Subject: Automatic stir-fry station for chain kitchens

We equip kitchens for restaurant and canteen chains, and our customers can no longer find enough wok cooks. We need a floor-standing electric cooking robot that stir-fries a dish from a stored recipe and serves it. Staff should only load it and take the food away.

One dish weighs up to 5 kg. The machine adds four fresh ingredients in turn, up to 1.5 kg each, with eight liquid seasonings, two of which set when cold, and three dry ones. The dish must end up in our GN 2/3 pan, 354 x 325 mm and 65 mm deep, without anyone scooping it out.

It gets a floor space of 950 x 950 mm and a height of 1,750 mm, including whatever moves in use. It may weigh 240 kg empty. Staff roll it out to clean behind it, and it must not fall over on a 10 degree slope. The kitchen supplies 400 V three-phase with neutral and earth, up to 12.6 kW, water at G1/2, and a 50 mm waste hose.

Expect steam, grease and hand spray. The cooking vessel must be rinsed in place between dishes, and whatever stirs the food must come off without tools. A stop button, and overheating of the vessel, must each cut the heat and all powered motion without relying on software.

We plan 300 machines a year and want to pay about 14,000 euros each. They will be built by a stainless sheet-metal shop. It has two fitters for final assembly, and the tooling money doesn't stretch to moulds for anything longer than 400 mm.

Please send us a concept with your reasoning.

---

## What a 5 kg dish asks for

Cut vegetables and meat weigh roughly 0.5 kg a litre, so 5 kg fills 10 litres and needs as much room again to be tossed. A hemisphere of 200 mm radius with 50 mm of straight wall holds 16.8 + 6.3 = 23 litres. Brimful of rinse water it carries about 230 N, which adds to the pot's own weight on its bearings.

Heating 5 kg by 95 K takes about 5 x 4 x 95 = 1,900 kJ, or 160 s at 12 kW. Nearly the whole supply must therefore become heat. A resistance element would need close contact with a round bowl. An induction coil heats the wall itself from 17 mm away, and leaves room for insulation. It needs magnetic metal, so the wok is 3 mm carbon steel, spun from a round blank and seasoned with oil.

## Emptying the wok without a scoop

A drum turned from below would stir and pour with one drive, but its shaft would take the middle of the coil, where the temperature probe touches the wok. I tilt a plain wok through 135 degrees on two trunnions, 1,012 mm above the floor.

The pot sweeps a radius of about 278 mm and so dips 26 mm below the 760 mm deck. The deck gets a welded basin there, which also drains the rinse water. The serving pan stands in it on strainers.

Pot and coil weigh about 28 kg. Even with the food, and all of it 0.2 m off the axis, 33 x 9.81 x 0.2 = 65 N m is needed. A 200 W servo with brake on a 400:1 worm reducer gives 80 N m. A 6006 bearing on the drive side locates the pot. The other trunnion floats in an acetal bush, so heat can lengthen the pot.

## Moving the stirrer out of the way

The stirring tools reach 311 mm below the arm, and the turning wok's rim rises to 1,270 mm. A vertical slide would have to lift the arm 423 mm, to about 1,675 mm. That fits, but it needs a long guide in steam and its own kind of drive. An arm hinged behind the wok swings up 80 degrees on one sealed joint.

With 7 kg of stirrer at 335 mm and about 10 kg of arm at half that, lifting takes some 40 N m. The tilt gear motor, housing and shaft serve again, which saves two designs and a spare part. A one-sided jam of the stirrer also bends the lift shaft, which is to be tested. The arm comes down on a screw that sets the scraper's height.

## Three motions from one motor

Separate motors for the paddles would put wiring on a turning head above food. Instead a 400 W servo turns a gear case through a 2:1 belt. Inside, two planets of 18 and 16 teeth roll round a fixed sun of 36, so the paddles turn 2 and 2.25 times a turn and don't repeat their pattern every turn.

A scraper with eight spring fingers wipes the wall. At about 18 N a finger and a friction of 0.3 it takes at most 8 x 18 x 0.3 x 0.2 = 9 N m of the 31 N m rated. Both paddles and the scraper are held by ball-lock pins.

## Four boxes, one lever

Four boxes side by side at 110 mm pitch put the outer ones 165 mm off the wok's middle. With 45 mm of half width they would pour past its 200 mm radius. So a tray brings each box to one tipping lever, which takes two motors where four levers would take four.

Food and box at 145 mm from the pivot, with 1.5 kg allowed for box and lever, need 3 x 9.81 x 0.145 = 4.3 N m; the motor gives 8. The tray is dragged by magnets through the tower's top, so no long slot lets water in. A sensor under the tray confirms that the tray is in place before a box tips.

## Keeping eleven seasonings apart

Each liquid has its own peristaltic pump, hose and nozzle, so nothing needs flushing between sauces. Two of the eight containers are heated, with their hoses. Their pump heads and nozzles aren't, so cold starts must be tested. A ninth nozzle brings rinse water.

Powder stored over the wok would cake in steam. The three canisters therefore stand in a closed case on the left tower. Grooved rotors measure about a gram a turn into a pipe, and a blower carries it to the wok.

## Sheet metal, and three bored cheeks

At 300 a year and 14,000 euros, moulded housings can't pay for their tools. The body is 304 stainless tube and sheet, laser-cut, folded and welded. Of the parts made for this machine, only boxes, canisters and canister lids are injection-moulded. The arm's rounded cover is investment-cast and about 325 mm long.

Welding pulls sheet out of line, and the trunnion seats lie 543 mm apart. The 6 mm cheeks that carry them, and the one for the lift, are faced and bored after the body is welded.

## Wet side, dry side and the stop circuit

A partition and a sloping drip roof part cans and pump heads from the electrics, and the rear vents have hoods. Coil leads run through the left trunnion, probe and fan leads through the right, and arm cables through the lift shaft.

The contactor's coil lies in series with the safety relay and a separate temperature limiter. Either one cuts the inverter and both motor supplies, and the brakes close.

## Assembly and service

The two fitters receive tilt unit, lift unit, pot and stirrer finished from the bench. They hang the pot on its drive shaft, fit the idle unit from outside, drop in the wok, then add arm, feeder, dispenser, electrics and panels. Screwed panels open the towers and the rear, and the canisters are filled through a lid in the roof.

## Check against the brief

- Floor space: met, 818 x 835 mm. Hinged doors would swing out to about 1,115 mm deep for refilling, so the two doors lift off their pins instead, and a magnet holds each at the top. The dispenser's window stays shut in use, as the canisters are filled from above.
- Height: met, 1,529 mm at rest and about 1,563 mm with the arm up and the scraper parked, or 1,680 mm with it pointing forward.
- Mass: met on the estimate of 204 kg; to be confirmed on the scales.
- Rolling out: to be tested. The four casters carry about 250 kg loaded. Where one hangs free on an uneven floor, another can take half of that, 125 kg, which is too much for a 100 kg caster, so each is rated for 150 kg. Each corner's load must be weighed, since the rear is heavier.
- Slope: to be tested. The estimate is 14 degrees with the arm up.
- 5 kg dish: met for the tilt drive; stirring to be tested. The wok's 23 litres, less about 1.5 for the gear case, barely exceed the estimated 20, so they need a trial. Missed for one loading of loose vegetables, since the four boxes hold about 6 of the 10 litres. The larger boxes asked for below would hold 12.
- 1.5 kg an ingredient: the drive carries it, but a box holds only about 1.5 litres, so the target is missed for loose vegetables. Each must hold at least 1.5 / 0.5 = 3 litres, to be checked with the loosest vegetables, and its tipping be worked out anew to clear the arm.
- Eight liquids and three powders: each has its channel; dosing is to be tested, as thick sauces flow slowly.
- Supply: to be tested. The inverter leaves 0.6 kW, and with every load on, the controller trims the heat.
- Water and waste: connections met, G1/2 inlet and 50 mm pipe. The outer strainers drain slowly under their edges, which need notches.
- Serving pan: it fits, but safe serving is missed. The pan comes out level only while the wok is tilted, so hands reach under a hot, powered pot. A guard across the front and the open left side, with a switch in the stop circuit, must keep it still meanwhile. How that guard opens within the floor space, clear of the pot's swing and the rinse gun, has to be worked out. The flat rim has no pouring lip, so a clean pour is to be tested. Beyond 120 degrees it pours behind the pan, so the food must slide out by then or the pan's place must change. The pan holds about 6 litres, so a full dish must cook down to fit it.
- Rinsing in place, steam, grease and spray: to be tested.
- Stirring tools off by hand: met, three pins.
- Stored recipes: screen and control board are drawn, but the software has yet to be written.
- Stop and overheating: provided in hardware for heat and all powered motion, to be tested. Welded contacts in the one contactor would defeat both, so a second, monitored one must be added in series. On the control supply the two small cooling fans would run on, so they are fed through the contactor too. The coil must be tested without their air.
- Moulds: met, nothing over 400 mm.
- Two fitters: to be tested at about 1.3 machines a day.
- Price: not costed; parts and labour must be priced before release. Folded sheet, the shared gear motor and the single lever serve it.

Some weak spots stay open. The planets' crossed teeth touch at a point and are highly stressed in a jam, so the driver limits its current; the tooth stress at that limit must be worked out. The arm has no heat shield and relies on heat-rated parts, whose temperatures must be measured. The tipped lever and box pass the wok and arm by only 2 to 3 mm, so the tolerances there must be added up. The gear case has a thin sliver beside the sun's bore, to be thickened, and the canister has a sharp inside corner, to be rounded. The outer panels' laser-cut edges can cut hands, so the shop deburs them before assembly.

## Open wok, small boxes

The guard, the second contactor and the larger boxes aren't in the model that follows. The guard and the contactor hold up its release because people could be hurt, the boxes because the brief demands them.

design.py (build123d, millimetres) builds the pieces and their assembly, and ends with product, the parts list, where each made piece names the folder of its shop programs. Its other words: bodies: what moves as one, the first standing still; joins: how the copies of a body hold; joints: a tree, each at 0 in the pose drawn; stops: copies that meet at the end of a range; couples: gears, screws, belts and cables; cables: drawn only; order: each copy with the way it comes from, and how far; show: about six seconds of the product at work; bends: pressed aside as the other moves; carries: the load of its use; yearly: how many are made in a year; spec: the ratings, loads, sizes and flows of such a product; drives: what moves each axis; tools: tool points with their payload; unit: two parts of one bought reducer or screw. Part 1 of 6:

FILE: design.py
"""Floor-standing stir-fry robot: a tilting induction wok, a planetary stirrer on a lifting arm, a four-box feeder and eleven dosing channels."""

import math
from functools import cache

from build123d import *


# ---------------------------------------------------------------- sheet and fasteners
SKIN, STOUT, PLATE, CHEEK = 1.5, 2, 3, 6  # stock thicknesses
BEND = 2  # inside radius of skin and stout sheet
FOLD = BEND + SKIN
TAB, TAB_T = 24, 4  # tapped tab behind a removable panel
CLEAR = {3: 3.4, 4: 4.5, 5: 5.5, 6: 6.6, 8: 9}
PITCH = {3: 0.5, 4: 0.7, 5: 0.8, 6: 1, 8: 1.25}
CLINCH = {3: 4.2, 4: 5.4, 5: 6.4}  # holes for self-clinching nuts
HEXAGON = {4: (7, 2.8), 5: (8, 3.5), 8: (13, 5.3)}  # ISO 4017 heads: across flats, and height
RIVET_NUT = {4: (6, 10)}  # hole and length
PX, NX, PY, NY, PZ, NZ = (1, 0, 0), (-1, 0, 0), (0, 1, 0), (0, -1, 0), (0, 0, 1), (0, 0, -1)
CUT = Mode.SUBTRACT

# ---------------------------------------------------------------- cabinet
HALF_W, DEPTH, SKIRT_Z, DECK_Z = 400, 680, 105, 760
INNER_W, UNDER_DECK = HALF_W - SKIN, DECK_Z - SKIN
CORNER_R, OPENING = 10, 351.5
TUBE, TUBE_WALL, TUBE_R = 30, 2, 3  # welded frame
FRAME_FRONT, FRAME_BACK = 26, DEPTH - SKIN
POST_X, POST_Y = INNER_W - TUBE / 2, (FRAME_FRONT + TUBE / 2, FRAME_BACK - TUBE / 2)
RAIL_Z = (SKIRT_Z + TUBE / 2, UNDER_DECK - TUBE / 2)
POST_L, CROSS_L, SIDE_L = UNDER_DECK - SKIRT_Z, 2 * (INNER_W - TUBE), FRAME_BACK - FRAME_FRONT - 2 * TUBE
SIDE_RAILS = [(x, z) for z in RAIL_Z for x in (-POST_X, POST_X)] + [(-313, RAIL_Z[1]), (236, RAIL_Z[1])]
FLOOR_Z = SKIRT_Z + TUBE + STOUT
PAD, CASTER_H, WHEEL_D, TRAIL = (96, 72, 8), 97, 75, 22
CASTERS = [(x, y) for y in (FRAME_FRONT + PAD[1] / 2, FRAME_BACK - PAD[1] / 2) for x in (-350, 350)]
CASTER_HOLES = [(x, y) for x in (-30, 30) for y in (-22, 22)]
BASIN_X, BASIN_Y, BASIN_Z = (-270, 198), (68, 614), 640  # the wok swings through it and drains into it
DRAIN, DRAIN_D, DRAIN_END = (0, 355), 50, 110
STRAINERS, STRAINER_GAP = 4, 6  # panels narrow enough to lift out in front of the wok
STRAINER_PITCH, STRAINER_Z = (BASIN_Y[1] - BASIN_Y[0] - 2 * STRAINER_GAP) / STRAINERS, BASIN_Z + SKIN + 20
PAN, PAN_AT = (354, 325, 65), (-45, 268)  # serving pan GN 2/3 to EN 631, under all that the lip pours up to 120 degrees
PARTITION_Y, PARTITION_TOP = 400, 620  # between wet bay and dry bay
ROOF_X, ROOF_Y, ROOF_FALL, ROOF_LIP = (-371, 245), (-10, 247), 3, 20  # over the dry bay; it drains forward into the wet bay
SLEEVE_AT, SLEEVE, SLEEVE_Z = (-346, 617), (30, 50), (615, 800)  # takes the left tower's cables up through roof and deck
REAR_SCREW_X = (-300, -100, 100, 300)
DOOR_W, DOOR_T, DOOR_Z, DOOR_X = 347, 22, (117, 732), 175
PULL_Z, LINER = (676, 710), 1
DOOR_PINS, PIN_D, DOOR_LIFT = [(-160, 9), (160, 9)], 6.2, 4  # each door lifts off two pins; a hinged one would swing out of the floor space
DOOR_REST = DOOR_Z[0] - PLATE  # where its foot stands on a ledge
CATCH_Z = (703, RAIL_Z[1] - TUBE / 2)  # a magnet holds each door at the top

# ---------------------------------------------------------------- towers
LEFT_X, RIGHT_X, OVERHANG = -310, 220, 780
NOSE_Y, NOSE_Z, NOSE_SEAM = 281, (912, 1138), 360  # the left tower's box that reaches forward
COLUMN_X, COLUMN_Y = -272, 535
PEDESTAL_X, PEDESTAL_Y, PEDESTAL_Z, CHAMFER_Z = -118, 568, 1238, (1112, 1178)
SPLASH_Y, SPLASH_Z, SPLASH_STEP = 632, (1146, 1095), 110
BULGE = [(OVERHANG - SKIN, PEDESTAL_Z), (OVERHANG - SKIN, 900), (DEPTH, 800), (DEPTH, DECK_Z)]  # room for the lift drive
BULGE_SCREWS = [(x, z) for x in (LEFT_X - CHEEK / 2, PEDESTAL_X - CHEEK / 2) for z in (940, 1200)]
HATCH = [(296, 932), (668, 932), (668, 1198), (582, 1198), (582, 1122), (296, 1122)]
HATCH_SCREWS = [(303, 939), (460, 939), (661, 939), (661, 1115), (661, 1191), (460, 1115), (303, 1115)]
TOWER_Z, TOWER_R = 1262, 10
TOWER_X = (RIGHT_X + HALF_W) / 2
KINK_Z, CHIN, SCREEN_LEAN = 824, (-29, 925), 18
BROW_Z, BROW_Y = TOWER_Z - TOWER_R - STOUT, 82
TOWER_FRONT = [(CHIN[0] + (BROW_Z - CHIN[1]) * math.tan(math.radians(SCREEN_LEAN)), BROW_Z), CHIN, (0, KINK_Z), (0, DECK_Z)]
TOWER_BACK = [(DEPTH, DECK_Z), (DEPTH, 1000), (OVERHANG, 1100), (OVERHANG, TOWER_Z - STOUT)]
TOWER_TABS = [(SKIN + TAB / 2, 790), (340, DECK_Z + TAB / 2), (DEPTH - SKIN - TAB / 2, 800), (OVERHANG - SKIN - TAB / 2, 1130),
              *((y, TOWER_Z - STOUT - TAB / 2) for y in (120, 430, 740))]
SLOT_Y, SLOT_Z, SLOT_X = (364, 416), 1121, 236
LEFT_DUCT, RIGHT_DUCT, DUCT_R = ((-366, -330), (540, 586)), ((262, 362), (590, 640)), 5  # ways through the deck, for hoses and for cables
STOP_AT, RESET_AT, PANEL_HOLE = (305, 793), (259, 793), 22.3  # IEC 60947-5-1 mounting hole
ISOLATOR_AT, ISOLATOR_BOX, ISOLATOR_SCREWS = (300, 900), (80, 110, 65), [(-48, 0), (48, 0)]  # on the right tower's back
GRILLE, GRILLE_PITCH, GRILLE_D = (15, 7), 7.5, 3
POD, POD_R, TRIM, BEZEL, GLASS = (180, 365), 20, 5, 17, 2
PICTURE, PICTURE_Y = (133, 237), 206
POD_SCREWS, POD_CABLE, BUSH_D = [(x, y) for x in (-81, 81) for y in (40, 310)], (0, 110), 24
BUSH_PASS = BUSH_D + 0.5

# ---------------------------------------------------------------- wok, about the middle of the tilt axis
WOK_X, WOK_Y, TILT_Z, TILT_RANGE = -45, 350, 1012, 135
WOK_R, WOK_T, WOK_CENTRE, WOK_TOP, WOK_LIP = 200, 3, 35, 85, 9
RIM_R, RIM_H, RIM_PLAY = 244, 15, 0.5
GASKET, GASKET_GAP = 2, 1.6  # the wok is drawn down on the shell's edge, which limits the squeeze to 20 %
SHELL_R, SHELL_LOW, CONE_R, CONE_LOW = 230, -142, (135, 203), -240
RIM_TOP = WOK_TOP - WOK_T - GASKET_GAP
RIM_SCREW_Z = RIM_TOP - RIM_H / 2
RIM_ANGLES, WOK_SCREW_R = range(30, 360, 60), 237
CRADLE_W, CRADLE_X, CRADLE_TOP, CRADLE_KNEE, CRADLE_FOOT = 70, 225.8, 40, -95, 122
CRADLE_FLOOR = CONE_LOW + SKIN + CHEEK
COIL_FEET = [(x, y) for x in (-85, 85) for y in (-20, 20)]
FAN_Y, FAN_T, FAN_HOLES, POT_EARTH = -76, 25, [(-35.75, -35.75), (35.75, 35.75)], (22, -75)  # fan 80 x 25
VENT_HOOD, VENT_HOOD_Y = (120, 88, 13), 72  # over the cone's vents; their mouths look level or down at every tilt
BOSS_D, BOSS_X = 55, 236  # faced and bored in line once the pot is welded
MAT_T, MAT_TOP, PAD_ANGLES = 6, 68, (27, 33)  # the mat goes up the wall past the trunnions; the limit probe lies where the coil heats most

# ---------------------------------------------------------------- tilt and lift joints; z runs outward from the cheek's inner face
HOUSING_D, HOUSING_T, NOSE_D, NOSE_L = 104, 22, 64, 10
SEAL_LAND, JOURNAL, SEAT_D, BEARING_W = 35, 30, 55, 13  # bearing 6006, lip seal 35 x 55 x 8
GRIP = 0.004  # a side, on the seat of a bearing's ring
GEAR_BORE, GEAR_W, GEAR_PILOT, GEAR_PCD = 25, 87, 70, 85  # size 50 worm reducer
HUB_D, HUB_END, HUB_PCD, SPIGOT = 50, 12.5, 38, (26, 3)  # each shaft's inner end, which passes through the cheek's bore
SPOT, SPOT_D = 0.5, 106  # the cheeks are spot-faced and bored in line once the body is welded
JIG_D, JIG_HOLES = 6.5, {"Left cheek": [(585, 850), (720, 1100)], "Lift cheek": [(660, 1080), (750, 1080)], "Tower cheek": [(290, 910), (410, 910)]}  # they hold a cheek for that
TILT_FACE = (LEFT_X - CHEEK, RIGHT_X + STOUT + CHEEK)
DRIVE_REACH, IDLE_REACH = TILT_FACE[1] - SPOT - WOK_X - BOSS_X, WOK_X - TILT_FACE[0] - SPOT - BOSS_X
SHAFT_END, KEY_AT, DRIVE_KEY = 133, 60, (8, 5, 50, 3.1)  # DIN 6885-3, the low key for hollow shafts: width, height, length, depth of keyway
COLLAR_D, COLLAR_L = 55, 20
FLAG_Z, FLAG_L, SENSOR_R, SENSOR_SCREW = 111.5, 20, 54, 14
SENSOR_ANGLES, SENSOR_GAP = (-90, 0, 45), 1.5

# ---------------------------------------------------------------- arm, about the spindle at the beam's underside
ARM_Z, ARM_R, BEAM_H, BEAM_L, ARM_TOP = 1158, 45, 38, 280, 94
LIFT_Y, LIFT_Z, LIFT_RANGE = 685, 1175, 80
LIFT_FACE = PEDESTAL_X - CHEEK
HINGE = (LIFT_Y - WOK_Y, LIFT_Z - ARM_Z)
LIFT_STOP_AT, LIFT_STOP = (-78, 622), (50, 20)  # the arm comes down on a screw, which sets the scraper's height
ROOT_X, ROOT_WALL, ROOT_BORE = ARM_R - PLATE, -26, 68
ROOT = [(BEAM_L, 0), (292, 0, 12), (308, -21, 15), (374, -21, 36), (374, 92, 36), (BEAM_L, 92)]
ROOT_SCREWS, CHEEK_SCREWS = [(x, z) for x in (-16, 16) for z in (12, 31)], [(290, 20), (292, 78), (352, 72)]
ROOT_DUCT = (46, 16)  # height and width of the cable way
BEAM_FLOOR, LEDGE, BEAM_WALL = 5, 27, 4
BELT_ROOM = [(41, -41, 40.9), (41, 10, 40), (35, 60, 40), (31, 150, 40), (31, 272, 6)]
PLATE_ROOM = (150, 272)
COVER_T, COVER_SLANT, COVER_NOSE, COVER_BROW = 3, 210, 56, 46
COVER_SCREWS = [(x, y) for x in (-39.5, 39.5) for y in (75, 130)]
PULLEY_TEETH, BELT_PITCH, BELT_Z, BELT_W, MOTOR_Y = (44, 22), 5, 8.5, 15, 234.3  # belt 5MGT-635
SERVO_HOLES = [(x, y) for x in (-24.75, 24.75) for y in (-24.75, 24.75)]  # 60 flange, bolt circle 70
MOTOR_PLATE_SCREWS = [(x, y) for x in (-36, 36) for y in (165, 258)]
PULLEY_TOP, INDEX_R, INDEX_Y, INDEX_SPACER = BELT_Z + BELT_W + 2, 35, 29, 28  # the index sensor looks down on a flag
STIR_SHAFT, STIR_PLAY, STIR_COLLAR, STIR_LEAD_IN = 14, 0.02, 17, 0.5  # the motor pulley slides on by hand, H7/h7, up to the gearhead's collar
STIR_KEY, PULLEY_GRUB = (5, 9), (4, 5)  # width and top of the key to DIN 6885-1; thread and length of the set screw that bears on it
QUILL_PILOT, QUILL_PCD, QUILL_Z = 42, 58, (-111, 4)
NECK_R, NECK_Z, HEAD_SEAL = 37, -44, (60, 75, 8)
# The gears run in 40 g of food-grade grease (NSF H1), shut in the carrier by three lip seals and a cap
MODULE, SUN_TEETH, PLANET_TEETH, PLANET_LEAN, BACKLASH = 1.5, 36, (18, 16), 30, 0.15
SUN_FACE, PLANET_FACE, GEAR_Z = 16, 12, -104
PLANET_AT = [MODULE * (SUN_TEETH + teeth / math.cos(math.radians(PLANET_LEAN))) / 2 for teeth in PLANET_TEETH]
B6000, B6003, B6004 = (10, 26, 8), (17, 35, 10), (20, 42, 12)  # ball bearings: bore, outside and width
INNER_RING = {B6000: 15.1, B6003: 22.8, B6004: 27}
# A paddle that jams at the drive's peak takes 470 N: 1.5 kN on the 6003 (static rating 3.25) and 1.1 kN on the 6000 (1.96)
UPPER_SEAT, LOWER_SEAT, FACET, TOOL_PIN, PLANET_END = 34, -32, -42, -75, -83  # along the planet's axis
CIRCLIP, PLANET_SEAL_W = (37, 1.5), 7  # DIN 472 for a 35 bore: groove and thickness
SPINDLE_Z, SPINDLE_KEYS = (-139, 24.5), ((B6003[0], 14, (5, 5, 18, 3)), (B6004[0], -126, (6, 6, 22, 3.5)))  # shaft, middle and key to DIN 6885-1
CARRIER_R, CARRIER_Z, CARRIER_KEEL, GEAR_FLOOR, PARK = 72, (-152, NECK_Z - 1), 18, QUILL_Z[0] - 2, 115
END_CAP, CAP_ROOM, SEAL_GRIP = (30, 6), 12, 0.15  # a seal's rubber jacket is that much over its bore
STEM_D, SOCKET_D = 16, 24
SCRAPER_ANGLE, SCRAPER_Y, SCRAPER_R, TONGUE_X, TONGUE_L = -63, (16, 28), (138, 168), (33, 66), 26  # the arm runs ahead of the blade's edge
SCRAPER_PIN, SCRAPER_GRIP = (50, CARRIER_Z[0] + TONGUE_L / 2), 40
FINGERS, FINGER_PITCH, FINGER_R, FINGER_LEAN, FINGER_W = 8, 12, 172, 45, 34  # of the blade
BLADE_T, BLADE_BITE, BLADE_FREE, BLADE_SCREW_R = 0.5, 0.3, 6, 156  # free, a finger stands 6 degrees straighter and 3 mm beyond the wall: 18 N on it
BOWL_Z = TILT_Z + WOK_CENTRE - ARM_Z

# ---------------------------------------------------------------- feeder
BOX_X, BOX_Z, BOX_PITCH, BOXES = 246, 1320, 110, 4
FEED_Y = sum(SLOT_Y) / 2
BOX_Y = [FEED_Y + BOX_PITCH * k for k in range(BOXES)]
STROKE = BOX_PITCH * (BOXES - 1)
BOX_L, BOX_W, BOX_H, BOX_LEAN, BOX_T, BOX_DRAFT = 140, 90, 104, 25, 2.2, 4
FOOT_X, FOOT, FOOT_PLAY = 116, (16, 36, 2.8), (0.6, 3)  # locates a box in the tray
SHOE_AT, SHOE_L, SHOE_NECK, SHOE_HEAD, SHOE_SCREW = 58, 70, (44, 6), (64, 3), 20
CLAW_BACK, CLAW_L, CLAW_PLAY, CLAW_SCREWS = 34, 50, 1.5, [(-18, 0), (2, 0)]  # the play takes up the errors of rails, tray and box
CLAW_ROCK = 0.8  # the play across the shoe's head is less, so that a tipped box hangs clear of arm and wok
CLAW_LEAD = 2  # lead-in at both ends of the claw's slot
TIP_AT, TIP_RANGE, TIP_SHAFT, LEVER_T, LEVER_N, HUB_R = (242, 1240), 130, 12, 30, 66, 16
TIP_FLAT = 360 - TIP_RANGE  # the side of the hub that faces the sensors when the box is tipped
TIP_SCREWS, POCKET_X, POCKET_T = [(-12, -34), (12, -34)], 271, 4
TIP_SENSOR_X, TIP_SENSOR_Y = TIP_AT[0] + HUB_R + 3, (-9, 9)
REST_X, REST_Z, REST_SCREW_Z = (224, 234), (1258, 1274), 1269  # the lever comes home on a screw, which lines the claw up with the shoes
REST_GAP = 0.8  # the rest lies against the slot's front edge, and its rear weld fills this
TRAY_X, TRAY_Y, TRAY_LOW = (228, 392), (333, 783), 1284
GUIDE_X, GUIDE_Y, GUIDE_SCREW_Y = (250, 370), (88, OVERHANG), range(130, 731, 200)
GUIDE_WEB, GUIDE_HEAD, GUIDE_H = 8, (18, 6), 16
GLIDER, GLIDER_Y, GLIDER_LOW, TRAY_SCREW = (30, 38), (445, 756), 1268, 11
ROLLER_D, ROLLER_W = 16, 12  # track roller NATR5
ROLLER_Z, STOP_Y = TOWER_Z + GUIDE_H + ROLLER_D / 2, (GLIDER_Y[0] - STROKE - 14, GLIDER_Y[1] + 14)
SLED_X, SLED_Y, SLED, SLED_Z, LEAD_Z, LEAD = 318, 662, 60, (1223, 1259), 1233, 8  # magnet drive under the tower's top
SLED_MAGNETS, MAGNET, NUT_SEAT = [(x, y) for x in (-19, 19) for y in (-19, 19)], (15, 8), 13.92
SLED_SCREWS = [(x, y) for x in (-10, 10) for y in (-10, 10)]
BED_Y, BED_Z, BED_W, BED_LIP = (SLED_Y - STROKE - SLED / 2 - 3, SLED_Y + SLED / 2 + 3), 1210, 68, 22
BED_SCREWS = [(SLED_X + x, y) for x in (-27, 27) for y in (BED_Y[0] - 17, BED_Y[1] + 17)]
TRACK_SCREW_Y = range(322, 623, 75)
SLED_FLAG = (24, 0)
BED_SENSORS = [(SLED_X + SLED_FLAG[0], y) for y in (SLED_Y - STROKE, SLED_Y)]
STEPPER_HOLES, STEPPER_PLATE_SCREWS = [(x, y) for x in (-15.5, 15.5) for y in (-15.5, 15.5)], [(-28, 14), (28, -14)]  # NEMA 17
TRAY_SENSOR_AT, TRAY_FLAG = (276.5, 435), (7.1, 40)  # reads a flag under each box's place, so a tray that has left its magnets is seen
TRAY_FLAGS = [(TRAY_SENSOR_AT[0], TRAY_SENSOR_AT[1] + BOX_PITCH * k) for k in range(BOXES)]

# ---------------------------------------------------------------- dry dispenser, spout, rinse gun
CASE_X, CASE_Y, CASE_Z, CASE_R, SILL_Z = (-408, -120), (510, 705), (1246, 1525), 20, 1295
CASE_MID = sum(CASE_X) / 2
WINDOW_X, WINDOW_Z = (CASE_X[0] + 28, CASE_X[1] - 28), (1320, 1499)
CASE_SCREWS, CASE_DUCT = [(-370, 578), (-156, 595), (-370, 662), (-285, 662)], (-345, 660)
FILL_X, FILL_Y, FILL_LAP, FILL_T = (-378, -148), (556, 672), 6, 4  # the canisters are filled in place, from above
DESICCANT_SCREWS = [(530, 1335), (530, 1347)]
CASE_TABS = [(x, z) for x in (CASE_X[0] + SKIN + TAB / 2, CASE_X[1] - SKIN - TAB / 2) for z in (1320, 1470)]
CASE_HINGE, CASE_HINGE_Z, BARREL = (CASE_X[0] - 4, CASE_Y[0]), (1330, 1475), (8, 18)  # barrels for concealed hinges
SHELF_Z, METER_Y, METER_Z, METER_PITCH, METER, METER_H = 1292, 590, 1330, 62, 58, 60
METER_X = [CASE_MID + METER_PITCH * k for k in (-1, 0, 1)]
METER_SCREWS, ROTOR_D, NECK_D, CHUTE_D = [(-23.5, -23.5), (23.5, 23.5)], 20, 18, 10
CANISTER_R, CANISTER_H = 28, 140
PIPE_D, PIPE_R, PIPE_X, PIPE_FRONT, PIPE_DROP, PIPE_TIP = 20, 30, (-340, -163), 508, 60, 16
PIPE_Z = SHELF_Z - STOUT - PIPE_D / 2
BLOWER_AT, BLOWER, BLOWER_SCREWS = (-366, 606), (50, 28), [(0, -18), (0, 18)]  # blows the dose down the pipe
SMALL_SCREWS = [(-11.5, -10), (11.5, -10)]  # small worm gear motor
HOOD_Y = (290, 422)
HOOD = [(-293, 1198), (-357, 1240), (-HALF_W, 1168), (-HALF_W, NOSE_Z[1])]
HOOD_SCREWS = [(x, HOOD_Y[1] + 8) for x in (-380, -334)]
SPOUT_AT, SPOUT_REST, SPOUT_DOSE, SPOUT_RANGE, SPOUT_Y, SPOUT_MOTOR = (-310, 1181), 4, 70, 90, (295, 392), 100
BAR, BAR_Z = 15, (-11, 14)
# Hose 6 x 9 and tube 7 x 1 pass the pumps' 15 ml/s of oil at 0.3 bar, and 2.3 to 3.3 ml/s of a 1 Pa s sauce at 1.5 bar
NOZZLE_D, PASSAGE, HOSE_D, NOZZLE_Y = 7, 5, 9, [301.75 + 10.5 * k for k in range(9)]
NOZZLE_L, NOZZLE_Z, NOZZLE_BACK, NOZZLE_BEND, NOZZLE_TAIL = 82, 8, -22.5, 14, -28
SPOUT_DUCT, BRACKET_X, SPOUT_SCREWS = ((-378, -324), (295, 402)), (-321, -305), [(LEFT_X - CHEEK / 2, y) for y in (312, 375)]
SPOUT_SENSOR_AT, SPOUT_STOP_AT = (NOZZLE_Y[5], 1120), (NOZZLE_Y[3], 1120)
GUN_AT, GUN_SEAT, HOSE_Y, HOLDER_Z = (-352, 240), 1037, 324, 990
HOLDER_SCREWS, HOLDER_T = [(GUN_AT[0], HOLDER_Z + z) for z in (-28, -6)], 14

# ---------------------------------------------------------------- bays under the deck
CAN_X, CAN_Y, CAN, RACK_H = [80 * (k - 3.5) for k in range(8)], 185, (76, 220, 255), 30
PUMP_X, PUMP_Z, PUMP_SCREW = sorted(side * (62 + 76 * k) for side in (-1, 1) for k in range(4)), 540, 26
VALVE_AT, AIR_AT, WET_DUCT, WET_DUCT_D = (-250, 360), (220, 360), (60, 200), 30
DIN_X, DIN_Z, DIN_SCREW_X = (-392, 124), 430, (-370, -135, 100)  # top-hat rail to EN 60715, 35 x 7.5
MODULES = {"Breaker": (-352, 72, 85, 75), "Filter": (-284, 60, 110, 90), "Contactor": (-229, 45, 80, 90), "Safety relay": (-193, 23, 100, 115),
           "Limiter": (-168, 23, 100, 115), "Servo supply": (-107, 86, 125, 128), "Motor supply": (-34, 48, 125, 125), "Control supply": (12, 32, 125, 113),
           "Terminal block": (50, 32, 60, 48), "Branch breaker": (95, 54, 85, 75)}  # x, width, height, depth
CONTROL_AT, CONTROL, ENTRY, ENTRY_Z = (255, 405), (250, 200, 50), (196, 18), 37
CONTROL_SCREWS, LID_POSTS = [(x, y) for x in (-60, 60) for y in (-86, 86)], [(x, y) for x in (-113, 113) for y in (-88, 88)]
BOARD, BOARD_Y, BOARD_LIFT = (200, 76, 1.6), (-40, 40), 8
BOARD_HOLES = [(x, y) for x in (-95, 0, 95) for y in (-33, 33)]
DRIVERS, DRIVER_SCREW = [(x, 220) for x in (130, 220, 310)], 56
INVERTER_AT, INVERTER = (-150, 560), (340, 190, 150)
INVERTER_SCREWS = [(x, y) for x in (-180, 180) for y in (-70, 70)]
EARTH_AT, REAR_EARTH, VENTS, REAR_HOOD = (50, 350), (-270, 500), [(-150, 215), (190, 215)], (290, 145, 35)
EXHAUST_AT, EXHAUST_HOLES = (-60, 560), [(x, y) for x in (-52.5, 52.5) for y in (-52.5, 52.5)]  # fan 120 x 25
BRIDGE_X = {name: 14 * (k - 6) for k, name in enumerate(["TIP", "SPOUT", *(f"METER{k}" for k in (1, 2, 3)), *(f"PUMP{k}" for k in range(1, 9))])}
MOTOR_PLUGS = {"junction box 1": (-58, 26), **{name: (x, 23) for name, x in BRIDGE_X.items() if name.startswith(("TIP", "PUMP"))}}
SWITCH_PLUGS = {name: (23 + 12 * k, -27) for k, name in enumerate(["BLOWER", "VALVE", "AIR", "POT1", "POT2", "STEPPER"])}
DRIVE_PLUGS = {"24 V": (-84, -28), "control board": (-45, -29), **MOTOR_PLUGS, **SWITCH_PLUGS}
CONTROL_PLUGS = {"24 V": (-87, -29), "junction box 2": (-74, -27), "junction box 1": (-45, -27), "safety relay": (7, -27), "flow meter": (23, -27), "tip encoder": (36, -27),
                 "CONTACTOR": (54, -27), "FAN": (64, -27), "display": (78, -27), "stepper": (-44, 29), "drive board": (-26, 29),
                 "driver 1": (56, 27), "driver 2": (69, 27), "driver 3": (82, 27), "service": (82, 12)}
LEFT_JUNCTION, RIGHT_JUNCTION, JUNCTION_SCREW = (465, 955), (310, 505), 72
SOCKETS, TRUNK_SOCKETS = [(x, y) for y in (7, -7) for x in range(-58, 7, 16)], [(28, 0), (52, 0)]


# ================================================================ features
def spot(axis, uv, level):
    """A point from its level along an axis and its two other coordinates, in the order x, y, z."""
    return {"X": (level, *uv), "Y": (uv[0], level, uv[1]), "Z": (*uv, level)}[axis]


def at(point, way=PZ, clock=None):
    """The place whose z runs along way, and whose x along clock."""
    return Location(Plane(point, x_dir=clock or (PY if abs(way[0]) > 0.999 else Vector(PX) - Vector(way) * Vector(way).X), z_dir=way))


def row(way, spots, level):
    """Places on a face that looks along way."""
    return [at(spot("XYZ"[[abs(c) for c in way].index(1)], uv, level), way) for uv in spots]


def about(centre, spots):
    return [(centre[0] + u, centre[1] + v) for u, v in spots]


def polar(radius, angle):
    return (radius * math.cos(math.radians(angle)), radius * math.sin(math.radians(angle)))


def circle_of(diameter, count, first=0):
    return [polar(diameter / 2, first + 360 * k / count) for k in range(count)]


def radial(radius, angles, z):
    return [at((*polar(radius, a), z), (*polar(1, a), 0), PZ) for a in angles]


def outline(corners):
    """A sketch through corners (u, v), or (u, v, radius) where they are rounded."""
    with BuildSketch() as sketch:
        Polygon(*[corner[:2] for corner in corners], align=None)
        for u, v, *radius in corners:
            if radius:
                fillet(sketch.vertices().sort_by_distance((u, v, 0))[0], radius[0])
    return sketch.sketch


def oblong(us, vs, radius=0):
    return [(us[i], vs[j], radius)[:3 if radius else 2] for i, j in ((0, 0), (1, 0), (1, 1), (0, 1))]


def span(size, middle=0):
    return (middle - size / 2, middle + size / 2)


def inset(path, distance, closed=False):
    """The line that runs at a distance to the left of a path."""
    points, moved = [Vector(*p[:2]) for p in path], []
    for k, point in enumerate(points):
        legs = [(points[(i + 1) % len(points)] - points[i]).normalized() for i in (k - 1, k) if closed or 0 <= i < len(points) - 1]
        left = [Vector(-leg.Y, leg.X) for leg in (legs[0], legs[-1])]
        moved.append(tuple(point + (left[0] + left[1]) * (distance / (1 + left[0].dot(left[1]))))[:2])
    return moved


def bent(path, thickness, radius):
    """Corners of a sheet's section: one face follows the path, and the metal lies to its left."""
    near, far = list(path), inset(path, thickness)
    for k, (a, b, c) in enumerate(zip(path, path[1:], path[2:]), 1):
        left = (b[0] - a[0]) * (c[1] - b[1]) > (b[1] - a[1]) * (c[0] - b[0])
        inside = b[2] if len(b) > 2 else radius
        near[k], far[k] = (*b[:2], inside + thickness * left), (*far[k], inside + thickness * (not left))
    return near + far[::-1]


def prism(axis, levels, section, mode=Mode.ADD, place=Location()):
    """Extrudes a sketch, or a list of corners, between two levels along an axis."""
    low, high = sorted(levels)
    plane = {"X": Plane.YZ.offset(low), "Y": Plane.XZ.offset(-low), "Z": Plane.XY.offset(low)}[axis]
    faces = [face.moved(place * plane.location) for face in (outline(section) if isinstance(section, list) else section).faces()]
    extrude(faces, high - low, dir=Plane(place).from_local_coords(spot(axis, (0, 0), 1)) - place.position, mode=mode)


def block(xs, ys, zs, mode=Mode.ADD, radius=0):
    prism("Z", zs, oblong(xs, ys, radius), mode)


def folded(axis, levels, path, thickness=SKIN, radius=BEND):
    prism(axis, levels, bent(path, thickness, radius))


def pan(xs, ys, zs, thickness=SKIN, radius=BEND, axis="Z"):
    """A sheet at level zs[0] with four flanges up to level zs[1], and a relief at each corner."""
    (z0, z1), fold, turn = zs, thickness + radius, 1 if zs[1] > zs[0] else -1
    across = {"Z": ("Y", "X"), "Y": ("Z", "X")}[axis]
    for along, (a, b), (c, d) in ((across[0], xs, ys), (across[1], ys, xs)):
        swap = -1 if (axis, along) == ("Y", "X") else 1
        path = [(a, z1), (a, z0), (b, z0), (b, z1)][::turn * swap]
        folded(along, (c + fold, d - fold), [p[::swap] for p in path], thickness, radius)
        for wall in ((a, a + thickness), (b - thickness, b)):
            prism(along, (c + thickness + 0.2, d - thickness - 0.2), oblong(*(wall, (z0 + turn * (fold + thickness), z1))[::swap]))


def cowl(width, length, depth):
    """A sheet at z = depth with three flanges down to z = 0; its mouth looks along +y."""
    pan(span(width), (-length / 2, length), (depth, 0))
    block(span(width), (length / 2, length), (0, depth), CUT)


def turned(profile, mode=Mode.ADD, place=Location(), arc=360):
    """Revolves a sketch, or corners (radius, z), about z."""
    section = outline(profile) if isinstance(profile, list) else profile
    revolve(section.moved(place * Plane.XZ.location), Axis(place), arc, mode=mode)


def rods(axis, levels, spots, diameter, mode=Mode.ADD):
    low, high = sorted(levels)
    with Locations(*row(spot(axis, (0, 0), 1), spots, (low + high) / 2)):
        Cylinder(diameter / 2, high - low, mode=mode)


def holes(axis, levels, spots, diameter):
    rods(axis, levels, spots, diameter, CUT)


def drilled(places, diameter, depth, point=True, sunk=0):
    """Holes down the z of each place: with a drill's point or flat, and countersunk to a diameter."""
    r = diameter / 2
    mouth = [(r, r - sunk / 2), (sunk / 2, 0)] if sunk else [(r, 0)]
    section = outline([(0, 0), (0, -depth - 0.6 * r * point), (r, -depth), *mouth]).face()
    with Locations(*places):
        add(Solid.revolve(section.moved(Plane.XZ.location), 360, Axis.Z), mode=CUT)


def countersunk(places, size, depth):
    drilled(places, CLEAR[size], depth, False, 2.24 * size)  # ISO 10642


def tapped(places, size, depth):
    drilled(places, size, depth)


def slot(length, width, centre=(0, 0), angle=0):
    with BuildSketch() as sketch:
        with Locations(centre):
            SlotOverall(length, width, rotation=angle)
    return sketch.sketch


def keyway(radius, middle, key):
    """A closed keyway on the +x side of a shaft along z."""
    width, _, length, depth = key
    prism("X", (radius - depth, radius + 1), slot(length, width, (0, middle), 90), CUT)


def ring(bore, outside, z0, z1, edge=0):
    """Corners of a ring's section, with its edges broken."""
    a, b, c = bore / 2, outside / 2, edge
    if not c:
        return [(a, z0), (b, z0), (b, z1), (a, z1)]
    return [(a + c, z0), (b - c, z0), (b, z0 + c), (b, z1 - c), (b - c, z1), (a + c, z1), (a, z1 - c), (a, z0 + c)]


def sector(radii, angles, centre=(0, 0)):
    """A sketch of part of a ring; angles count from straight down toward +u."""
    with BuildSketch() as sketch:
        with BuildLine():
            arcs = [CenterArc(centre, r, angles[0] - 90, angles[1] - angles[0]) for r in radii]
            Line(arcs[0] @ 0, arcs[1] @ 0)
            Line(arcs[0] @ 1, arcs[1] @ 1)
        make_face()
    return sketch.sketch


def involute(teeth, helix=0):
    """The transverse section of a gear, with a tooth on +x."""
    lean = math.cos(math.radians(helix))
    pitch, pressure = MODULE * teeth / lean / 2, math.atan(math.tan(math.radians(20)) / lean)
    base, root, tip = pitch * math.cos(pressure), pitch - 1.25 * MODULE, pitch + MODULE

    def half(radius):
        roll = math.acos(min(base / radius, 1))
        return math.degrees((math.pi * MODULE / lean - BACKLASH) / (4 * pitch) + math.tan(pressure) - pressure - math.tan(roll) + roll)

    radii = [root + (tip - root) * k / 5 for k in range(6)]
    with BuildSketch() as sketch:
        with BuildLine():
            for k in range(teeth):
                a = 360 * k / teeth
                Spline(*[polar(r, a - half(r)) for r in radii])
                ThreePointArc(polar(tip, a - half(tip)), polar(tip, a), polar(tip, a + half(tip)))
                Spline(*[polar(r, a + half(r)) for r in radii[::-1]])
                ThreePointArc(polar(root, a + half(root)), polar(root, a + 180 / teeth), polar(root, a + 360 / teeth - half(root)))
        make_face()
    return sketch.sketch


# ================================================================ places
WOK = Location((WOK_X, WOK_Y, TILT_Z))
ARM = Location((WOK_X, WOK_Y, ARM_Z))
HEAD = ARM * Rot(0, 0, PARK)
IDLE = at((TILT_FACE[0] + SPOT, WOK_Y, TILT_Z), NX)
TILT = at((TILT_FACE[1] - SPOT, WOK_Y, TILT_Z), PX)
LIFT = at((LIFT_FACE + SPOT, LIFT_Y, LIFT_Z), NX)
JOINTS = (IDLE, TILT, LIFT)
GEAR_MID = HOUSING_T + GEAR_W / 2
GEARS = (TILT * Pos(0, 0, GEAR_MID), at((LIFT_FACE + SPOT - GEAR_MID, LIFT_Y, LIFT_Z), PX))
FLAGS = (TILT * Rot(0, 0, SENSOR_ANGLES[0]), LIFT * Rot(0, 0, 5))
PLANETS = [Rot(0, 0, 180 * k) * Pos(radius, 0, GEAR_Z) * Rot(PLANET_LEAN, 0, 0) for k, radius in enumerate(PLANET_AT)]
SCRAPER = Rot(0, 0, SCRAPER_ANGLE)
SCREEN = Location((TOWER_X, *CHIN)) * Rot(90 - SCREEN_LEAN, 0, 0)
CHIN_LEAN = math.degrees(math.atan2(-CHIN[0], CHIN[1] - KINK_Z))
SPEAKER = Location((TOWER_X, CHIN[0] / 2, (CHIN[1] + KINK_Z) / 2)) * Rot(90 + CHIN_LEAN, 0, 0)
BOX_WALL = Rot(0, -90 - BOX_LEAN, 0) * Pos(SHOE_AT, 0, 0)  # x up the leaning wall, z out of it
BOX_PLACES = [Location((BOX_X, y, BOX_Z + 0.1 * (y == FEED_Y))) for y in BOX_Y]
CLAW = Location((BOX_X, FEED_Y, BOX_Z)) * BOX_WALL
TIP = at((TIP_AT[0], SLOT_Y[1] + POCKET_T, TIP_AT[1]), NY, PX)
METERS = [Location((x, METER_Y, METER_Z)) for x in METER_X]
METER_DRIVE = at((0, METER / 2, 0), NY, NX)  # the motor hangs down behind the sill
SPOUT = Location((SPOUT_AT[0], 0, SPOUT_AT[1])) * Rot(0, 90 - SPOUT_REST, 0)  # x along the nozzles
SPOUT_DRIVE = at((SPOUT_AT[0], SPOUT_Y[1] + PLATE, SPOUT_AT[1]), NY, PX) * Rot(0, 0, SPOUT_MOTOR)
DRY_BAY = PARTITION_Y + STOUT
ROOF = Location((0, PARTITION_Y, PARTITION_TOP)) * Rot(ROOF_FALL, 0, 0)
ISOLATOR = at(spot("Y", ISOLATOR_AT, DEPTH), PY)
CASE = at((CONTROL_AT[0], DRY_BAY, CONTROL_AT[1]), PY, NX)
BOARDS = [CASE * Pos(0, y, BOARD_LIFT) for y in BOARD_Y]
SLOPE_TAB = SCREEN * Pos(INNER_W - TOWER_X, 60, -SKIN - TAB / 2) * Rot(0, 90, 0)
TOWER_TAB_PLACES = [*row(PX, TOWER_TABS, INNER_W), SLOPE_TAB]
SENSOR_FACE = HOUSING_T + GEAR_W + PLATE
SENSORS = [*(TILT * Rot(0, 0, a) * Pos(SENSOR_R, 0, SENSOR_FACE) for a in SENSOR_ANGLES),
           *(LIFT * Rot(0, 0, -a) * Pos(SENSOR_R, 0, SENSOR_FACE) for a in SENSOR_ANGLES[:2]),
           *(at((*xy, BED_Z), PZ, PY) for xy in BED_SENSORS)]
INDEX_SENSOR = ARM * at((0, INDEX_Y, BEAM_FLOOR + INDEX_SPACER), PZ, PY)


def sensor_holes(sensors):
    return [place * Pos(SENSOR_SCREW, 0, 0) for place in sensors]


def gear_holes(centre=(0, 0)):
    return about(centre, circle_of(GEAR_PCD, 4, 45))


# ================================================================ frame and cabinet
def square_tube(axis, levels):
    prism(axis, levels, oblong(span(TUBE), span(TUBE), TUBE_R))
    prism(axis, levels, oblong(span(TUBE - 2 * TUBE_WALL), span(TUBE - 2 * TUBE_WALL), TUBE_R - TUBE_WALL), CUT)


@cache
def make_post():
    with BuildPart() as post:
        square_tube("Z", span(POST_L))
    return post.part


@cache
def make_side_rail():
    with BuildPart() as rail:
        square_tube("Y", span(SIDE_L))
    return rail.part


@cache
def make_front_rail():
    with BuildPart() as rail:
        square_tube("X", span(CROSS_L))
    return rail.part


@cache
def make_rear_rail():
    with BuildPart() as rail:
        square_tube("X", span(CROSS_L))
        holes("Y", (0, TUBE / 2), [(x, 0) for x in REAR_SCREW_X], RIVET_NUT[4][0])
    return rail.part


@cache
def make_caster_pad():
    with BuildPart() as pad:
        block(span(PAD[0]), span(PAD[1]), (0, PAD[2]), radius=4)
        holes("Z", (0, PAD[2]), CASTER_HOLES, 6)
    return pad.part


FLOOR_SCREWS = [*about(INVERTER_AT, INVERTER_SCREWS), *about(VALVE_AT, [(-60, 0), (60, 0)]), *about(AIR_AT, [(-55, 0), (55, 0)])]


def make_floor():
    zs, notch = (FLOOR_Z - STOUT, FLOOR_Z), TUBE + 2
    with BuildPart() as floor:
        block(span(2 * INNER_W - 1), (FRAME_FRONT, FRAME_BACK - 0.5), zs)
        for x in (-POST_X, POST_X):
            for y in POST_Y:
                block(span(notch, x), span(notch, y), zs, CUT)
        holes("Z", zs, [DRAIN], DRAIN_D + 0.4)
        holes("Z", zs, [VALVE_AT], 24)
        holes("Z", zs, FLOOR_SCREWS, CLINCH[4])
    return floor.part


PUMP_SCREWS = [(x + side * PUMP_SCREW, PUMP_Z) for x in PUMP_X for side in (-1, 1)]
DRIVER_SCREWS = [(x, z + side * DRIVER_SCREW) for x, z in DRIVERS for side in (-1, 1)]
DRY_BAY_SCREWS = [*DRIVER_SCREWS, *about(CONTROL_AT, CONTROL_SCREWS), *((x, DIN_Z) for x in DIN_SCREW_X), EARTH_AT]
DECK_SCREWS = about(RIGHT_JUNCTION, [(0, -JUNCTION_SCREW), (0, JUNCTION_SCREW)])


def make_partition():
    ys, edge, ear, top = (PARTITION_Y, DRY_BAY), INNER_W - 3, INNER_W - 26, UNDER_DECK - TUBE
    with BuildPart() as wall:
        prism("Y", ys, [(-edge, FLOOR_Z), (edge, FLOOR_Z), (edge, top), (ear, top), (ear, PARTITION_TOP, 5), (-ear, PARTITION_TOP, 5), (-ear, top), (-edge, top)])
        holes("Y", ys, [(x, PUMP_Z) for x in PUMP_X], 30)
        holes("Y", ys, [WET_DUCT], WET_DUCT_D)
        holes("Y", ys, PUMP_SCREWS + DRY_BAY_SCREWS, CLINCH[4])
    return wall.part


def make_drip_roof():
    (x0, x1), fall = ROOF_X, math.radians(ROOF_FALL)
    with BuildPart() as roof:
        folded("Y", ROOF_Y, [(x0, ROOF_LIP), (x0, 0), (x1, 0), (x1, ROOF_LIP)])
        block(span(SLEEVE[0] + 0.2, SLEEVE_AT[0]), span(SLEEVE[1] + 0.4, (SLEEVE_AT[1] - PARTITION_Y) / math.cos(fall)), (0, SKIN), CUT, TUBE_R)
    return roof.part


def make_cable_sleeve():  # its top is closed with mastic round the cables
    with BuildPart() as tube:
        block(span(SLEEVE[0]), span(SLEEVE[1]), SLEEVE_Z, radius=TUBE_R)
        block(span(SLEEVE[0] - 2 * SKIN), span(SLEEVE[1] - 2 * SKIN), SLEEVE_Z, CUT, TUBE_R - SKIN)
    return tube.part


def make_can_rack():
    (y0, y1), top = span(CAN[1] + 30, CAN_Y), FLOOR_Z + RACK_H
    with BuildPart() as rack:
        folded("X", span(716), [(y1, FLOOR_Z), (y1, top), (y0, top), (y0, FLOOR_Z)])
        for x in CAN_X:
            block(span(CAN[0] + 1, x), span(CAN[1] + 1, CAN_Y), (top - SKIN, top), CUT, 8)
    return rack.part


@cache
def make_side_panel():
    with BuildPart() as panel:
        folded("Z", span(POST_L), [(-HALF_W, DEPTH), (-HALF_W, 0, CORNER_R - SKIN), (-OPENING, 0), (-OPENING, DOOR_T + 2)])
    return panel.part


def make_deck():
    zs, apron = (UNDER_DECK, DECK_Z), OPENING - 2
    with BuildPart() as deck:
        prism("Z", zs, [(-HALF_W, DEPTH), (-HALF_W, 0, CORNER_R), (HALF_W, 0, CORNER_R), (HALF_W, DEPTH)])
        block(span(2 * OPENING), (0, FOLD + 1), zs, CUT)
        folded("X", span(2 * apron), [(10, DECK_Z), (0, DECK_Z), (0, DOOR_Z[1] + DOOR_LIFT + 2)])
        block((BASIN_X[0] + 3, BASIN_X[1] - 3), (BASIN_Y[0] + 3, BASIN_Y[1] - 3), zs, CUT, 8)
        for duct in (LEFT_DUCT, RIGHT_DUCT):
            block(*duct, zs, CUT, DUCT_R)
        block(*(span(size + 0.2, middle) for size, middle in zip(SLEEVE, SLEEVE_AT)), zs, CUT, TUBE_R)
        holes("Z", zs, DECK_SCREWS, CLINCH[3])
    return deck.part


def make_basin():
    y0, y1 = BASIN_Y
    with BuildPart() as basin:
        folded("X", (BASIN_X[0] + SKIN, BASIN_X[1] - SKIN), [(y0, UNDER_DECK), (y0, BASIN_Z), (y1, BASIN_Z), (y1, UNDER_DECK)])
        holes("Z", (BASIN_Z, BASIN_Z + SKIN), [DRAIN], DRAIN_D - 2 * SKIN)
    return basin.part


@cache
def make_basin_end():  # welded tight all round
    y0, y1 = BASIN_Y
    with BuildPart() as end:
        prism("X", (0, SKIN), [(y0, UNDER_DECK), (y0, BASIN_Z, FOLD), (y1, BASIN_Z, FOLD), (y1, UNDER_DECK)])
    return end.part


def make_waste_pipe():  # takes a 50 mm waste hose
    with BuildPart() as pipe:
        turned(ring(DRAIN_D - 2 * SKIN, DRAIN_D, 0, BASIN_Z - DRAIN_END))
    return pipe.part


@cache
def make_strainer():  # holds back scraps and carries the serving pan
    xs, ys, top = (BASIN_X[0] + STRAINER_GAP, BASIN_X[1] - STRAINER_GAP), span(STRAINER_PITCH - 1), STRAINER_Z
    with BuildSketch() as slots:
        with Locations((sum(xs) / 2, 0)), GridLocations(100, 40, 4, 3):
            SlotOverall(80, 5)
    with BuildPart() as strainer:
        pan(xs, ys, (top, BASIN_Z + SKIN))
        prism("Z", (top - SKIN, top), slots.sketch, CUT)
    return strainer.part


def make_rear_panel():
    ys = (FRAME_BACK, DEPTH)
    with BuildSketch() as vents:
        with Locations(*VENTS), GridLocations(70, 12, 4, 11):
            SlotOverall(60, 7)
        with Locations(EXHAUST_AT), GridLocations(52, 10, 2, 9):
            SlotOverall(47, 7)
    with BuildPart() as panel:
        prism("Y", ys, oblong(span(2 * INNER_W - 2), (SKIRT_Z, UNDER_DECK - 1), 3))
        prism("Y", ys, vents.sketch, CUT)
        holes("Y", ys, [REAR_EARTH], 4)
        holes("Y", ys, [(x, z) for x in REAR_SCREW_X for z in RAIL_Z], CLEAR[4])
        holes("Y", ys, about(EXHAUST_AT, EXHAUST_HOLES), CLINCH[4])
    return panel.part


@cache
def make_rear_hood():  # keeps spray out of the vents; it is open below
    with BuildPart() as hood:
        cowl(*REAR_HOOD)
    return hood.part


@cache
def make_door():
    with BuildPart() as door:
        pan(span(DOOR_W), DOOR_Z, (0, DOOR_T), axis="Y")
        block(span(DOOR_W), (0, FOLD + 2), (PULL_Z[0], DOOR_Z[1]), CUT)
        block(span(DOOR_W - 2 * SKIN), (0, DOOR_T), (PULL_Z[1], DOOR_Z[1]), CUT)
        for side in (-1, 1):
            block(span(SKIN, side * (DOOR_W - SKIN) / 2), (FOLD + 2, DOOR_T), (PULL_Z[1], DOOR_Z[1]))
        holes("Z", DOOR_Z, DOOR_PINS, PIN_D)
    return door.part


@cache
def make_door_cap():
    with BuildPart() as cap:
        folded("X", span(DOOR_W - 2 * SKIN), [(DOOR_T, DOOR_Z[1]), (0, DOOR_Z[1]), (0, PULL_Z[1])])
    return cap.part


@cache
def make_door_liner():
    with BuildPart() as liner:
        prism("Y", (DOOR_T - LINER, DOOR_T), oblong(span(DOOR_W - 2 * SKIN), (DOOR_Z[0] + SKIN, DOOR_Z[1] - SKIN), 2))
    return liner.part


PULL = [(0.5, 0.3), (DOOR_T - LINER, 0.3), (DOOR_T - LINER, PULL_Z[1] - PULL_Z[0] - 0.3), (18, PULL_Z[1] - PULL_Z[0] - 0.3), (0.5, 1.8)]
PULL_VOID, PULL_L = [(3.5, 2.3), (19, 2.3), (19, 30.5)], DOOR_W - 2 * SKIN - 1


@cache
def make_door_pull():
    with BuildPart() as pull:
        prism("X", span(PULL_L), PULL)
        prism("X", span(PULL_L), PULL_VOID, CUT)
    return pull.part

@cache
def make_door_catch():  # carries the magnet
    with BuildPart() as catch:
        block(span(24), (FRAME_FRONT, FRAME_FRONT + CHEEK), CATCH_Z)
    return catch.part


@cache
def make_door_ledge():
    zs = (DOOR_REST - CHEEK, DOOR_REST)
    with BuildPart() as ledge:
        prism("Z", zs, [(-170, FRAME_FRONT), (-170, 2, 4), (170, 2, 4), (170, FRAME_FRONT)])
        holes("Z", zs, DOOR_PINS, 6)
    return ledge.part


@cache
def make_door_foot():  # stiffens the door's bottom flange round the pins
    zs = (DOOR_REST, DOOR_Z[0])
    with BuildPart() as foot:
        block(span(330), (4, 21), zs, radius=2)
        holes("Z", zs, DOOR_PINS, PIN_D)
    return foot.part


@cache
def make_panel_tab():
    with BuildPart() as tab:
        block(span(TAB), span(TAB), (-TAB_T, 0), radius=2)
        holes("Z", (-TAB_T, 0), [(0, 0)], 4)
    return tab.part


# ================================================================ left tower
def bearing_seat(joint, sunk=True):
    """Spot face and bore for a bearing housing, and its four screw holes: sunk into the far face, or tapped."""
    drilled([joint * Pos(0, 0, SPOT)], SPOT_D, SPOT, False)
    drilled([joint], NOSE_D + 0.04, CHEEK, False)
    if sunk:
        countersunk([joint * place for place in row(NZ, gear_holes(), SPOT - CHEEK)], 8, CHEEK)
    else:
        drilled([joint * Pos(xy) for xy in gear_holes()], 8, CHEEK, False)


def make_left_wall():
    xs = (-HALF_W, -INNER_W)
    with BuildPart() as wall:
        prism("X", xs, [(COLUMN_Y, DECK_Z), (DEPTH, DECK_Z), (DEPTH, PEDESTAL_Z), (PEDESTAL_Y, PEDESTAL_Z, FOLD), (PEDESTAL_Y, NOSE_Z[1]),
                        (NOSE_Y, NOSE_Z[1], FOLD), (NOSE_Y, NOSE_Z[0], FOLD), (COLUMN_Y, NOSE_Z[0], BEND)])
        prism("X", xs, [(*p, 4) for p in inset(HATCH, -1.5, True)], CUT)
    return wall.part


def make_hatch_frame():
    xs = (-INNER_W, -INNER_W + PLATE)
    with BuildPart() as frame:
        prism("X", xs, [(*p, 3) for p in inset(HATCH, -9, True)])
        prism("X", xs, [(*p, 6) for p in inset(HATCH, 14, True)], CUT)
        holes("X", xs, HATCH_SCREWS, 3)
    return frame.part


def make_hatch():
    with BuildPart() as hatch:
        prism("X", (-HALF_W, -INNER_W), [(*p, 3) for p in HATCH])
        holes("X", (-HALF_W, -INNER_W), HATCH_SCREWS, CLEAR[3])
    return hatch.part


def make_left_strip():
    with BuildPart() as strip:
        folded("X", (-INNER_W, LEFT_X - CHEEK), [(PEDESTAL_Y + SKIN, NOSE_Z[1]), (NOSE_Y, NOSE_Z[1]), (NOSE_Y, NOSE_Z[0]), (NOSE_SEAM, NOSE_Z[0])])
        top = (NOSE_Z[1] - SKIN, NOSE_Z[1])
        block(*SPOUT_DUCT, top, CUT, DUCT_R)
        holes("Z", top, HOOD_SCREWS, CLINCH[4])
        holes("Z", (NOSE_Z[0], NOSE_Z[0] + SKIN), [(GUN_AT[0], HOSE_Y)], PANEL_HOLE)
        holes("Y", (NOSE_Y, NOSE_Y + SKIN), HOLDER_SCREWS, CLINCH[4])
    return strip.part


def make_column_front():
    with BuildPart() as front:
        folded("X", (-INNER_W, LEFT_X - CHEEK), [(NOSE_SEAM, NOSE_Z[0]), (COLUMN_Y, NOSE_Z[0]), (COLUMN_Y, DECK_Z)])
    return front.part


def make_left_back():
    with BuildPart() as back:
        block((-INNER_W, LEFT_X - CHEEK), (FRAME_BACK, DEPTH), (DECK_Z, PEDESTAL_Z - SKIN))
    return back.part


def make_left_cheek():
    xs, top, front = (LEFT_X - CHEEK, LEFT_X), PEDESTAL_Z - SKIN, PEDESTAL_Y + SKIN
    with BuildPart() as cheek:
        prism("X", xs, [(COLUMN_Y, DECK_Z), BULGE[3], BULGE[2], (*BULGE[1], 5), (BULGE[0][0], top), (front, top, 3), (front, NOSE_Z[1]),
                        (NOSE_Y, NOSE_Z[1], FOLD), (NOSE_Y, NOSE_Z[0], FOLD), (COLUMN_Y, NOSE_Z[0], 3)])
        prism("X", xs, oblong((640, 672), (900, 1215), 12), CUT)  # cable way to the lift drive
        bearing_seat(IDLE, sunk=False)
        holes("X", xs, JIG_HOLES["Left cheek"], JIG_D)
        holes("X", xs, [SPOUT_SENSOR_AT], 8.3)
        holes("X", xs, [SPOUT_STOP_AT], 5)
        tapped(row(PZ, SPOUT_SCREWS, NOSE_Z[1]), 3, 9)
        tapped(row(PY, BULGE_SCREWS[:2], BULGE[0][0]), 3, 11)
        tapped(row(NX, about(LEFT_JUNCTION, [(-JUNCTION_SCREW, 0), (JUNCTION_SCREW, 0)]), xs[0]), 3, 4.4)
    return cheek.part


def make_lift_cheek():
    inner = SPLASH_Y + SKIN
    with BuildPart() as cheek:
        prism("X", (LIFT_FACE, PEDESTAL_X), [(inner, DECK_Z), BULGE[3], BULGE[2], (*BULGE[1], 5), BULGE[0], (PEDESTAL_Y, PEDESTAL_Z, FOLD),
                                             (PEDESTAL_Y, CHAMFER_Z[1], FOLD), (SPLASH_Y, CHAMFER_Z[0]), (inner, CHAMFER_Z[0])])
        bearing_seat(LIFT)
        holes("X", (LIFT_FACE, PEDESTAL_X), JIG_HOLES["Lift cheek"], JIG_D)
        tapped(row(PY, BULGE_SCREWS[2:], BULGE[0][0]), 3, 11)
    return cheek.part


def make_lift_stop():
    length, side = LIFT_STOP
    zs = (SPLASH_Z[0] - side, SPLASH_Z[0])
    with BuildPart() as stop:
        block((PEDESTAL_X, PEDESTAL_X + length), span(side, LIFT_STOP_AT[1]), zs)
        holes("Z", zs, [LIFT_STOP_AT], 8)
    return stop.part


def make_column_cover():
    with BuildPart() as cover:
        folded("Z", (DECK_Z, NOSE_Z[0] - FOLD - SKIN), [(LEFT_X, COLUMN_Y), (COLUMN_X, COLUMN_Y), (COLUMN_X, SPLASH_Y)])
        folded("Y", (COLUMN_Y + FOLD + SKIN, SPLASH_Y), [(COLUMN_X, NOSE_Z[0] - 20), (COLUMN_X, NOSE_Z[0]), (LEFT_X, NOSE_Z[0])])
        block((LEFT_X, COLUMN_X - FOLD - SKIN), (COLUMN_Y, COLUMN_Y + SKIN), (DECK_Z, NOSE_Z[0] - SKIN))
        block((LEFT_X, COLUMN_X - FOLD - SKIN), (COLUMN_Y + SKIN + 0.3, SPLASH_Y), (NOSE_Z[0] - SKIN, NOSE_Z[0]))
    return cover.part


def make_pedestal():
    top = (PEDESTAL_Z - SKIN, PEDESTAL_Z)
    with BuildPart() as pedestal:
        folded("X", (-INNER_W, LIFT_FACE), [(DEPTH, PEDESTAL_Z), (PEDESTAL_Y, PEDESTAL_Z), (PEDESTAL_Y, CHAMFER_Z[1] + 4)])
        folded("X", (LEFT_X, LIFT_FACE), [(PEDESTAL_Y, CHAMFER_Z[1] + 10), (PEDESTAL_Y, CHAMFER_Z[1]), (SPLASH_Y, CHAMFER_Z[0])])
        block((-INNER_W, LEFT_X - 2), (PEDESTAL_Y, PEDESTAL_Y + SKIN), (NOSE_Z[1], CHAMFER_Z[1] + 4))
        block((LEFT_X - CHEEK, LIFT_FACE), (DEPTH, BULGE[0][0]), top)
        holes("Z", top, CASE_SCREWS, CLINCH[5])
        holes("Z", top, [CASE_DUCT], BUSH_PASS)
    return pedestal.part


def make_splash_wall():
    with BuildPart() as wall:
        prism("Y", (SPLASH_Y, SPLASH_Y + SKIN), [(LEFT_X, DECK_Z), (RIGHT_X, DECK_Z), (RIGHT_X, SPLASH_Z[1]), (SPLASH_STEP, SPLASH_Z[1], 10), (SPLASH_STEP, SPLASH_Z[0], 10),
                                                (PEDESTAL_X, SPLASH_Z[0]), (PEDESTAL_X, CHAMFER_Z[0]), (LEFT_X, CHAMFER_Z[0])])
    return wall.part
